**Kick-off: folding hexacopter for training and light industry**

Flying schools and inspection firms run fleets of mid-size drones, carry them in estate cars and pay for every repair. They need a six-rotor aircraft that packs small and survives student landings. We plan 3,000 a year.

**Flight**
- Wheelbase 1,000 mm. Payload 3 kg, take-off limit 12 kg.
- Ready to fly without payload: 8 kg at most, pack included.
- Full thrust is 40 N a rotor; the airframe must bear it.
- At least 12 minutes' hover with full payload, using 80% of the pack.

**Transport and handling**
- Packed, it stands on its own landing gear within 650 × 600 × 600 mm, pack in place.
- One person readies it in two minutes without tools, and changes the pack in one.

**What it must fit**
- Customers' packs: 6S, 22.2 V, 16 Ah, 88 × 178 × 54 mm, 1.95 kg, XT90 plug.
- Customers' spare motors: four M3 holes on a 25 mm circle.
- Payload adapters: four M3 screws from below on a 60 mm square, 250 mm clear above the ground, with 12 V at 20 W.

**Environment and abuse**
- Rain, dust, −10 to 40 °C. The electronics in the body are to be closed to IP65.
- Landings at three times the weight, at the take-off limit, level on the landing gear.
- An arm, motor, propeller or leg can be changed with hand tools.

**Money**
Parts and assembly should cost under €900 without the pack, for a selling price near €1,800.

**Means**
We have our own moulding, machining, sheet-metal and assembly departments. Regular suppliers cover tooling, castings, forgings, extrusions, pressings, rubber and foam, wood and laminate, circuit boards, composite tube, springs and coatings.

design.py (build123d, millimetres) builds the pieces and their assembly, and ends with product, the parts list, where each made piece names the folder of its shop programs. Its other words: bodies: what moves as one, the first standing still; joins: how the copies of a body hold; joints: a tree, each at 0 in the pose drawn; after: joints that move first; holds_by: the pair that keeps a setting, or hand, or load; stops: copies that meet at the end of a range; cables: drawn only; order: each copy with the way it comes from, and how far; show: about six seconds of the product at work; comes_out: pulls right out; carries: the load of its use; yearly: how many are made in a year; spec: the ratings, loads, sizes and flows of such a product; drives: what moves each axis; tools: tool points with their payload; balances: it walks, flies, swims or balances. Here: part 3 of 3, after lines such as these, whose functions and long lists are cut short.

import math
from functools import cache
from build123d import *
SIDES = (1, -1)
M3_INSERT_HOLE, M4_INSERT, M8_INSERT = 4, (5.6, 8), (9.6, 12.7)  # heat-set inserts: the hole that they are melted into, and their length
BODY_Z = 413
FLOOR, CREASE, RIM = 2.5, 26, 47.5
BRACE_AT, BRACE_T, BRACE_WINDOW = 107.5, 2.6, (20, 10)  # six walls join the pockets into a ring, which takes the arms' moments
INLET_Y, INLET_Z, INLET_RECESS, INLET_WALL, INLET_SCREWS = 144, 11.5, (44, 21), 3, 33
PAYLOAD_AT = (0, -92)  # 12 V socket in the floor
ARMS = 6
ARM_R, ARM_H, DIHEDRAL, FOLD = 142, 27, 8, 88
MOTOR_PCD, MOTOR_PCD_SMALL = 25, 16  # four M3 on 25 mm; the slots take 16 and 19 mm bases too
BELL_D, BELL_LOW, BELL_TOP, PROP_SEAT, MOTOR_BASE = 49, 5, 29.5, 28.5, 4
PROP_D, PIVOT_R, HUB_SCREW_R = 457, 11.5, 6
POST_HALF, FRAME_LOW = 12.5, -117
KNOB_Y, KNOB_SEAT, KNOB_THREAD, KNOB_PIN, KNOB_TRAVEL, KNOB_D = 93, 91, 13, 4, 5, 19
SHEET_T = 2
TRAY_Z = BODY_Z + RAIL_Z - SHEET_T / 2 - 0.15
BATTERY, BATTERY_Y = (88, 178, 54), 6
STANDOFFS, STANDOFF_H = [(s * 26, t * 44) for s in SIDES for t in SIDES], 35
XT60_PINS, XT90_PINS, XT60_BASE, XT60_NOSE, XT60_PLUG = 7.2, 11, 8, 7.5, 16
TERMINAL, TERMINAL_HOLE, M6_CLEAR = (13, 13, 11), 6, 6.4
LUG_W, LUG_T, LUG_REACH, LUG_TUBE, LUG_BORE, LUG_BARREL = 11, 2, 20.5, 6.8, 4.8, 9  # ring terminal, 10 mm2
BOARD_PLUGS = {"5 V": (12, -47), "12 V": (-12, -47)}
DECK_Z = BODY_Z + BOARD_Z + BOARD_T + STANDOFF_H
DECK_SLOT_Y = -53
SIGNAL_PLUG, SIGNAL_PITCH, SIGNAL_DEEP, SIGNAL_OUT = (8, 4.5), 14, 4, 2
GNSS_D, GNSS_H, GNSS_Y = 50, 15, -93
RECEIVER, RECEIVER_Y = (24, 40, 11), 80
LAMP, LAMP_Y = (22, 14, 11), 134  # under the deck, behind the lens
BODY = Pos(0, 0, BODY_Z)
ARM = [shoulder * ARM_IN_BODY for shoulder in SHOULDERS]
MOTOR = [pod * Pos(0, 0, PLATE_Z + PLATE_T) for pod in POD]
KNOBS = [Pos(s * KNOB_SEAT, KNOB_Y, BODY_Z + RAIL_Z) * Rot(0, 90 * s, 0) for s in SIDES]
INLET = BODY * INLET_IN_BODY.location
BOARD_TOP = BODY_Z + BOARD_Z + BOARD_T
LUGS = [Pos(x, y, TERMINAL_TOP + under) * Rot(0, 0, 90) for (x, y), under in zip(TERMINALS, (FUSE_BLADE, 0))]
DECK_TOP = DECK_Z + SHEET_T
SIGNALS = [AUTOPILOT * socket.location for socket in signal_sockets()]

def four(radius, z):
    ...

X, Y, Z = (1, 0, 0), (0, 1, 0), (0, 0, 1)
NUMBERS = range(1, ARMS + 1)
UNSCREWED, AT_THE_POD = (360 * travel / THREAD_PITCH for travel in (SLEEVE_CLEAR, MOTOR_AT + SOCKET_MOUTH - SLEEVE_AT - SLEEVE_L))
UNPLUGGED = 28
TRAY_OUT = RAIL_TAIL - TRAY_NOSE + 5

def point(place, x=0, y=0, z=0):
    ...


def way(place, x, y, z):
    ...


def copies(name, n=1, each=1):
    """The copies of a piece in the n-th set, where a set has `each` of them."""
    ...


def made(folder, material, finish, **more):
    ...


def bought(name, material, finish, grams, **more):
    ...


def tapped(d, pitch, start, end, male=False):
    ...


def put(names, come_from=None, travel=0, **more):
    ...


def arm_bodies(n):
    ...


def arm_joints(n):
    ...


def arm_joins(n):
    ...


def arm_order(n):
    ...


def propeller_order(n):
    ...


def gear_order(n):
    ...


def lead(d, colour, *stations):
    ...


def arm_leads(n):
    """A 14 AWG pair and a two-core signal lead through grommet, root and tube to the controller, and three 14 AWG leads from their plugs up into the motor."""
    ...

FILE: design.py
def body_leads():
    here, down, nose = Pos(), (0, 0, -1), (0, -1, 0)
    inlet_z, pack = BODY_Z + INLET_Z, TRAY_Z + SHEET_T + BATTERY[2] - 12
    leads = []
    for side, lug, colour in zip(SIDES, LUGS, ("red", "black")):  # plus is the pin at the inlet's square end
        x = side * XT90_PINS / 2
        leads.append(lead(6, colour, ("frame", INLET, (-x, 0, -12), down), ("frame", here, (x, BRACE_AT - BRACE_T, inlet_z), nose), ("frame", lug, (LUG_REACH, 0, LUG_TUBE / 2), (-1, 0, 0))))
        leads.append(lead(6, colour, ("tray", here, (x, BATTERY_Y + BATTERY[1] / 2, pack), Y), ("battery plug", here, (x, INLET_Y + 44, inlet_z - 30), Z),
                          ("battery plug", INLET, (-x, 0, INLET_WALL + 18), down)))
    supply, satellites, lamp, radio = (("frame", place, (0, 0, SIGNAL_OUT), down) for place in SIGNALS[ARMS:])
    (x5, y5), (x12, y12), x = *BOARD_PLUGS.values(), SIGNAL_PITCH / 2
    return [
        *leads,
        lead(3, "black", ("frame", here, (x5, y5, BOARD_TOP + 6), Z), ("frame", here, (x + 1, DECK_SLOT_Y, DECK_Z), Z), supply),
        lead(2.4, "black", ("frame", here, (x12, y12, BOARD_TOP + 6), Z), ("frame", here, (x12 / 2, -70, BOARD_TOP + 18), nose), ("frame", BODY, (*PAYLOAD_AT, FLOOR + 8), down)),
        lead(2.4, "black", ("frame", here, (-x, GNSS_Y + 24, DECK_TOP + 6), Y), satellites),
        lead(2, "black", ("frame", here, (-x, RECEIVER_Y - RECEIVER[1] / 2, DECK_TOP + 6), nose), radio),
        lead(2, "black", ("frame", here, (0, LAMP_Y - LAMP[1] / 2, DECK_Z - 8), nose), ("frame", here, (0, LAMP_Y - 20, DECK_TOP), Z), ("frame", here, (x, RECEIVER_Y + 18, DECK_TOP + RECEIVER[2] + 3), nose),
             ("frame", here, (x, RECEIVER_Y - 18, DECK_TOP + RECEIVER[2] + 3), nose), lamp),
    ]


NYLON, BLACK = "PA6-GF30", "#232325 plastic"
SHEET = "aluminium 5052-H32"
MOTOR_UNIT = "brushless outrunner motor 4216, 380 KV, 25.2 V 40 A, two ball bearings, leads out of the base"
# Only the left pin stays out when pulled: the right one locks the tray even if the left one is forgotten
PLUNGER_UNITS = {side: f"index plunger M8 x 13, pin 4, travel 5, {rest} rest position, spring 4 to 12 N" for side, rest in (("Left", "with"), ("Right", "without"))}
RIVET_UNIT, ROOT_RIVET_UNIT = "blind rivet 3 x 6, dome, aluminium, grip 1.5 to 3.5", "blind rivet 3 x 8, dome, aluminium, grip 3.5 to 5"
ALL = lambda joint, value: {joint.format(n): value for n in NUMBERS}
FOLD_BLADES = lambda angle: {**ALL("blade {}a", angle), **ALL("blade {}b", angle)}

product = {
    "name": "Folding hexacopter, 1000 mm wheelbase",
    "yearly": 3000,
    "pieces": {
        "Body": made("body", NYLON, BLACK),
        "Canopy": made("canopy", "ASA", "#f2f3f5 plastic"),
        "Gasket": made("gasket", "foam", "black foam"),
        "Lens": made("lens", "PC", "#2fae3a plastic"),
        "Nose plate": made("nose_plate", SHEET, "dark grey anodised"),
        "Power board": made("power_board", "FR4", "green"),
        "Deck": made("deck", "phenolic laminate", BLACK),  # insulating, and clear to the compass and the radio
        "Damping pad": made("damping_pad", "foam", "dark grey foam"),
        "Left side frame": made("frame_left", NYLON, BLACK),
        "Right side frame": made("frame_right", NYLON, BLACK),
        "Platform": made("platform", SHEET, "black anodised"),
        "Tray": made("tray", SHEET, "black anodised"),
        "Leg": made("leg", "aluminium 6061-T6", "black anodised"),
        "Skid": made("skid", "aluminium 6061-T6", "black anodised"),
        "Cushion": made("cushion", "foam", "black foam"),
        "Tee": made("tee", NYLON, BLACK),
        "Arm root": made("arm_root", "aluminium 6061-T6", "black anodised"),
        "Lock sleeve": made("sleeve", NYLON, BLACK),
        "Motor pod": made("pod", NYLON, BLACK),
        "Motor plate": made("motor_plate", SHEET, "black anodised"),
        "Floor plate": made("floor_plate", SHEET, "black anodised"),
        "Propeller hub": made("prop_hub", "aluminium A380", "black paint"),
        "Propeller strap": made("prop_strap", SHEET, "black anodised"),
        "CCW blade": made("blade_ccw", NYLON, "#38383a plastic"),
        "CW blade": made("blade_cw", NYLON, "#38383a plastic"),
        "Arm tube": bought("woven carbon tube 25 x 23 x 325, supplied cut and with two 3.1 holes drilled in one plane", "carbon fibre", "#2c2c2a plastic", 38),

        "Motor base": bought(MOTOR_UNIT, "aluminium 7075", "black anodised", 17, threads=[tapped(3, 0.5, point(at), point(at, z=MOTOR_BASE)) for at in four(MOTOR_PCD / 2, 0)]),
        "Motor stator": bought(MOTOR_UNIT, "copper on silicon steel", "copper", 122),
        "Motor bearing": bought(MOTOR_UNIT, "bearing steel", "steel", 2),
        "Motor bell": bought(MOTOR_UNIT, "aluminium and steel", "black anodised", 72, threads=[tapped(3, 0.5, (s * HUB_SCREW_R, 0, PROP_SEAT), (s * HUB_SCREW_R, 0, PROP_SEAT - 5)) for s in SIDES]),
        "Speed controller": bought("brushless speed controller 6S 25.2 V 40 A, potted, with leads and three sealed 3.5 mm sockets", "potted board in aluminium", "black anodised", 60),
        "Motor plug": bought("bullet plug 3.5 mm, 50 A, in a sealing sleeve", "plated brass", "black rubber", 0.7),
        "Gap pad": bought("thermal gap pad 34 x 11 x 2.5, 3 W/mK, both faces sticky", "silicone", "grey rubber", 2.3),
        "Breather": bought("self-adhesive membrane vent, 10 across", "polyester", "white plastic", 0.05),  # the backing, which carries the adhesive ring and an ePTFE film
        "Autopilot": bought("autopilot 5 V 2 W with gyroscopes, accelerometers, barometer and pack current limit", "aluminium case", "dark grey anodised", 60),
        "Signal plug": bought("keyed and latching signal plug, four poles, 3 A", "nylon and plated brass", "white plastic", 0.3),
        "Satellite receiver": bought("satellite receiver with compass 5 V 0.5 W", "ABS case", "black plastic", 35),
        "Radio receiver": bought("radio receiver 2.4 GHz 5 V 0.5 W", "ABS case", "black plastic", 12),
        "Status lamp": bought("status LED module 5 V 0.5 W", "PC case", "white plastic", 5),
        "Battery": bought("lithium polymer pack 6S 22.2 V 16 Ah 15C, with balance socket, thermistor and charge protection", "pouch cells in shrink film", "#2b2b2d plastic", 1950),
        "Battery strap": bought("hook-and-loop battery strap 20 x 400", "fabric", "#3c3c3e fabric", 7),
        "Power inlet": bought("XT90 panel socket, 90 A, with two M3 nuts", "nylon and plated brass", "#e8a817 plastic", 14,
                              threads=[tapped(3, 0.5, (s * INLET_SCREWS / 2, 0, 0), (s * INLET_SCREWS / 2, 0, -5)) for s in SIDES]),
        "Battery plug": bought("XT90 anti-spark plug, 90 A", "nylon and plated brass", "#e8a817 plastic", 10),
        "Arm socket": bought("XT60 board socket, 60 A", "nylon and plated brass", "#e8a817 plastic", 3.5),
        "Arm plug": bought("XT60 plug, 60 A", "nylon and plated brass", "#e8a817 plastic", 3.5),
        "Payload socket": bought("XT30 panel socket, 15 A", "nylon and plated brass", "#e8a817 plastic", 2),
        "Payload cap": bought("rubber sealing cap for an XT30 socket", "rubber", "black rubber", 0.5),
        "Terminal": bought("solder-in screw terminal M6, 250 A", "brass, tinned", "tin", 14, threads=[tapped(6, 1, (0, 0, TERMINAL[2]), (0, 0, 1))]),
        "Main fuse": bought("MIDI bolt-down fuse 32 V 200 A, M6", "tinned copper in nylon", "dark grey plastic", 6),
        "Lug": bought("bare ring terminal 10 mm2, M6", "copper, tinned", "tin", 3.6),
        "Frame insert": bought("heat-set insert M4 x 8, 6.3 over the knurl, for a 5.6 hole", "brass", "brass", 0.9, threads=[tapped(4, 0.7, (0, 0, 0), (0, 0, -M4_INSERT[1]))]),
        "Plunger insert": bought("heat-set insert M8 x 12.7, 10.2 over the knurl, for a 9.6 hole", "brass", "brass", 2.5, threads=[tapped(8, 1.25, (0, 0, 0), (0, 0, -M8_INSERT[1]))]),
        **{f"{side} plunger body": bought(unit, "stainless steel", "black", 6, threads=[tapped(8, 1.25, (0, 0, -0.6), (0, 0, -KNOB_THREAD), True)]) for side, unit in PLUNGER_UNITS.items()},
        **{f"{side} plunger knob": bought(unit, "steel pin with a PA6 knob", "black plastic", 5) for side, unit in PLUNGER_UNITS.items()},
        "Grommet": bought("split oval sealing grommet for a 20 x 11 slot in a 2.5 mm panel, three leads", "rubber", "black rubber", 1.7),
        "Lead bush": bought("split oval sealing grommet for a 15 x 5 slot in a 2 mm panel, three leads", "rubber", "black rubber", 0.3),
        "Blind rivet body": bought(RIVET_UNIT, "aluminium AlMg3.5", "black anodised", 0.13, set=True),
        "Blind rivet mandrel": bought(RIVET_UNIT, "mild steel", "zinc steel", 0.17),
        "Root rivet body": bought(ROOT_RIVET_UNIT, "aluminium AlMg3.5", "black anodised", 0.15, set=True),
        "Root rivet mandrel": bought(ROOT_RIVET_UNIT, "mild steel", "zinc steel", 0.2),
        "Standoff": bought("male-female hexagon standoff M3 x 35 + 6, 5.5 across flats, brass", "brass", "brass", 7.8,
                           threads=[tapped(3, 0.5, (0, 0, -0.75), (0, 0, -6), True), tapped(3, 0.5, (0, 0, STANDOFF_H), (0, 0, STANDOFF_H - 6))]),
        "Sleeve ring": {"bought": "ORING 25x1.5"},
        "Blade bush": bought("steel spacer sleeve 5 x 3.2 x 7", "stainless steel", "stainless steel", 0.63),
        "Hinge ring": {"bought": "ORING 10x2"},
        "Blade ring": {"bought": "ORING 5x1.5"},
        "Canopy washer": {"bought": "NYLON M3"},  # seals the screw's hole
        "Frame washer": {"bought": "NYLON M4"},  # seals the screw's hole
        "Leg washer": {"bought": "ISO7089 M3", "finish": "blackened steel"},
        "Plate nut": {"bought": "CLINCH M3"},
        "Payload nut": {"bought": "CLINCH M3"},
        "Hinge nut": {"bought": "ISO10511 M4", "finish": "stainless steel"},
        "Hinge screw": {"bought": "ISO10642 M4x50", "finish": "stainless steel"},  # set snug, so that the rings alone brake the arm; the nut locks it
        # All other machine screws have a nylon locking patch on the thread, which their names leave out
        "Plate screw": {"bought": "ISO7380 M3x25", "finish": "stainless steel"},
        "Blade screw": {"bought": "ISO4762 M3x14", "finish": "stainless steel"},
        "Terminal screw": {"bought": "ISO7380 M6x10", "finish": "stainless steel"},
        **{name: {"bought": f"INSERT {size}"} for name, size in (("Canopy insert", "M3x6"), ("Board insert", "M3x6"), ("Leg insert", "M3x4"), ("Tee insert", "M3x4"), ("Pinch insert", "M3x4"))},
        **{name: {"bought": size, "finish": "blackened steel"} for name, size in (
            ("Canopy screw", "ISO7380 M3x12"), ("Inlet screw", "ISO7380 M3x8"), ("Deck screw", "ISO4762 M3x6"), ("Frame screw", "ISO7380 M4x12"), ("Platform screw", "TAPPING 2.9x9.5"),
            ("Leg screw", "ISO4762 M3x12"), ("Tee screw", "ISO4762 M3x12"), ("Pinch screw", "ISO4762 M3x12"), ("Motor screw", "ISO7380 M3x6"),
            ("Skid screw", "ISO4762 M3x16"), ("Hub screw", "ISO4762 M3x18"))},
    },
    "bodies": {
        "frame": ["Body-1"],
        **{body: members for n in NUMBERS for body, members in arm_bodies(n).items()},
        "tray": ["Tray-1", "Battery-1", *copies("Battery strap", 1, 2)],
        "left knob": ["Left plunger knob-1"],
        "right knob": ["Right plunger knob-1"],
        "battery plug": ["Battery plug-1"],
    },
    "joins": [
        *[join for n in NUMBERS for join in arm_joins(n)],
        *[[name, "Body-1", "glue"] for name in ("Lens-1", "Nose plate-1", "Payload socket-1", "Breather-1", "Gasket-1")],
        ["Power inlet-1", "Body-1", "glue"],  # held by its screws, and bedded in sealant that can be cut
        *[[name, "Body-1", "press"] for name in copies("Board insert", 1, 4)],  # these and all inserts below are knurled, and melted in
        *[[name, "Deck-1", "glue"] for name in ("Damping pad-1", "Satellite receiver-1", "Radio receiver-1", "Status lamp-1")],  # double-sided foam tape, as under the autopilot
        ["Autopilot-1", "Damping pad-1", "glue"],
        *[[name, "Autopilot-1", "press"] for name in copies("Signal plug", 1, len(SIGNALS))],  # their latches are left out
        *[[name, "Power board-1", "solder"] for name in copies("Terminal", 1, 3)],
        *[[name, "Platform-1", "press"] for name in copies("Payload nut", 1, 4)],
        ["Payload cap-1", "Payload socket-1", "press"],
        *[[name, other, "tie"] for name in copies("Battery strap", 1, 2) for other in ("Tray-1", "Battery-1")],  # drawn tight and closed by hook and loop
        *[[name, f"{side} side frame-1", "press"] for n, side in ((1, "Left"), (2, "Right")) for name in (*copies("Frame insert", n, 8), f"Plunger insert-{n}")],
        *[join for k in range(1, 5) for join in (
            [f"Leg-{k}", f"{'Left' if k < 3 else 'Right'} side frame-1", "clamp"], [f"Cushion-{k}", f"Skid-{(k + 1) // 2}", "press"],
            [f"Leg insert-{k}", f"{'Left' if k < 3 else 'Right'} side frame-1", "press"], [f"Tee-{k}", f"Leg-{k}", "clamp"], [f"Tee-{k}", f"Skid-{(k + 1) // 2}", "clamp"],
            *[[name, f"Tee-{k}", "press"] for name in copies("Tee insert", k, 3)])],
    ],
    "joints": [
        *[joint for n in NUMBERS for joint in arm_joints(n)],
        *[{"name": f"{side} knob", "type": "slide", "on": "frame", "moves": f"{side} knob", "at": point(place), "axis": way(place, *Z), "range": [0, KNOB_TRAVEL],
           "holds_by": [f"{side.capitalize()} plunger knob-1", f"{side.capitalize()} plunger body-1"]} for side, place in zip(("left", "right"), KNOBS)],
        {"name": "battery plug", "type": "slide", "on": "frame", "moves": "battery plug", "at": point(INLET), "axis": Y, "range": [0, UNPLUGGED], "comes_out": True},
        {"name": "tray", "type": "slide", "on": "frame", "moves": "tray", "at": [0, 0, TRAY_Z], "axis": Y, "range": [0, TRAY_OUT], "comes_out": True,
         "after": {"left knob": KNOB_TRAVEL, "right knob": KNOB_TRAVEL, "battery plug": UNPLUGGED}},
    ],
    "stops": [
        *[{"joint": f"fold {n}", "at": angle, "between": [f"{name}-{n}", "Body-1"]} for n in NUMBERS for angle, name in ((0, "Arm tube"), (FOLD, "Arm root"))],
        {"joint": "tray", "at": 0, "between": ["Tray-1", "Left side frame-1"]},
    ],
    # 380 rpm/V gives 0.025 N m/A: 0.6 N m at 24 A, 1 N m at the controller's 40 A
    "drives": [{"joint": f"rotor {n}", "by": [f"Motor stator-{n}", f"Motor bell-{n}"], "rated": 0.6, "peak": 1.0, "speed": 6500 * 6, "brake": False} for n in NUMBERS],
    "tools": [{"on": "Platform-1", "at": [0, 0, BODY_Z + FRAME_LOW - SHEET_T], "payload_kg": 3}],
    "balances": True,
    # Pack rail, 22.2 V (25.2 V full): battery, XT90 plug and inlet, two 8 AWG leads with ring lugs, 200 A main fuse, power board with a shunt current sensor in its minus.
    # The XT90 sets the lasting limit: by the sensor the autopilot holds the sum to 90 A over any 10 s, and lets it pass that for 2 s at most. One motor alone may take its rated or peak current.
    # The pack's own board guards its charging only. The fuse opens on a short circuit, and on no current that the motors can draw in that time.
    # Motors 1 to 6: XT60 outlet on the board, 14 AWG pair in the arm, 40 A controller in the pod, three 14 AWG phase leads on bullet plugs; throttle and its ground come from the autopilot by the white lead.
    # 5 V 3 A rail, stepped down on the board behind a 2 A fuse: current sensor, autopilot (its lead also brings the pack's voltage and current), and through it the satellite receiver, radio receiver and status lamp.
    # 12 V 2 A rail, stepped down on the board between a 2 A and a 3 A fuse: payload socket in the floor.
    # No brakes, encoders, fans or stop button: the motors stop on disarming or loss of signal, and pulling the XT90 plug cuts everything.
    "cables": [*[cable for n in NUMBERS for cable in arm_leads(n)], *body_leads()],
    "order": [
        put("Body-1"),
        put([*copies("Canopy insert", 1, ARMS), *copies("Board insert", 1, 4), "Payload socket-1", "Breather-1"], Z, 60),
        put("Payload cap-1", (0, 0, -1), 8),
        put("Lens-1", Y, 10),
        put("Nose plate-1", (0, -1, 0), 5),
        put("Power inlet-1", path=[[0, -16, 0], [0, 0, 55]]),
        put(copies("Inlet screw", 1, 2), Y, 18),
        *gear_order(1),
        *gear_order(2),
        {"group": "platform", "steps": [put("Platform-1"), put(copies("Payload nut", 1, 4), Z, 5)]},
        put("@platform", (0, 0, -1), 10),
        put(copies("Platform screw", 1, 8), (0, 0, -1), 14),
        *[step for n in NUMBERS for step in arm_order(n)],
        {"group": "board", "steps": [put("Power board-1"), put([*copies("Arm socket", 1, ARMS), *copies("Terminal", 1, 3)], Z, 10)]},
        put("@board", Z, 55),
        *[put(names, Z, 45) for names in ("Main fuse-1", copies("Lug", 1, 2), copies("Terminal screw", 1, 3))],
        put([*copies("Standoff", 1, 4), *copies("Arm plug", 1, ARMS)], Z, 55),
        {"group": "avionics", "steps": [put("Deck-1"), put(["Damping pad-1", "Satellite receiver-1", "Radio receiver-1"], Z, 10), put("Status lamp-1", (0, 0, -1), 10), put("Autopilot-1", Z, 10)]},
        put("@avionics", Z, 30),
        put(copies("Deck screw", 1, 4), Z, 35),
        *[put(name, way(place, *Z), 8) for name, place in zip(copies("Signal plug", 1, len(SIGNALS)), SIGNALS)],
        put("Gasket-1", Z, 25),
        put("Canopy-1", Z, 25),
        put(copies("Canopy washer", 1, ARMS), Z, 8),
        put(copies("Canopy screw", 1, ARMS), Z, 18),
        *[step for n in NUMBERS for step in propeller_order(n)],
        {"group": "pack", "steps": [put("Tray-1"), put("Battery-1", Z, 10), put(copies("Battery strap", 1, 2), in_place="threaded")]},
        put("@pack", Y, TRAY_OUT, aside={f"{side} plunger knob-1": [s * KNOB_TRAVEL, 0, 0] for side, s in zip(("Left", "Right"), SIDES)}),
        put("Battery plug-1", Y, UNPLUGGED),
    ],
    "show": [
        {"move": ALL("rotor {}", 2160), "seconds": 2.5, "steady": True},
        {"move": {**FOLD_BLADES(65), **ALL("lock {}", UNSCREWED)}, "seconds": 1},
        {"move": ALL("fold {}", FOLD), "seconds": 1.2},
        {"move": ALL("fold {}", 0), "seconds": 1.2},
        {"move": {**FOLD_BLADES(0), **ALL("lock {}", 0)}, "seconds": 0.8},
    ],
    "carries": [{"on": ["Platform-1"], "newtons": 30}],
    "spec": {
        "grams": 7400,
        "volts": 25.2,
        "ip": 65,
        "mates": [["Motor plate-1", f"PCD {MOTOR_PCD}"]],
        "loads": [{"on": "Motor plate-1", "newtons": 40, "way": way(ARM[0], *Z), "at": point(MOTOR[0])}],  # full thrust of one rotor
    },
}
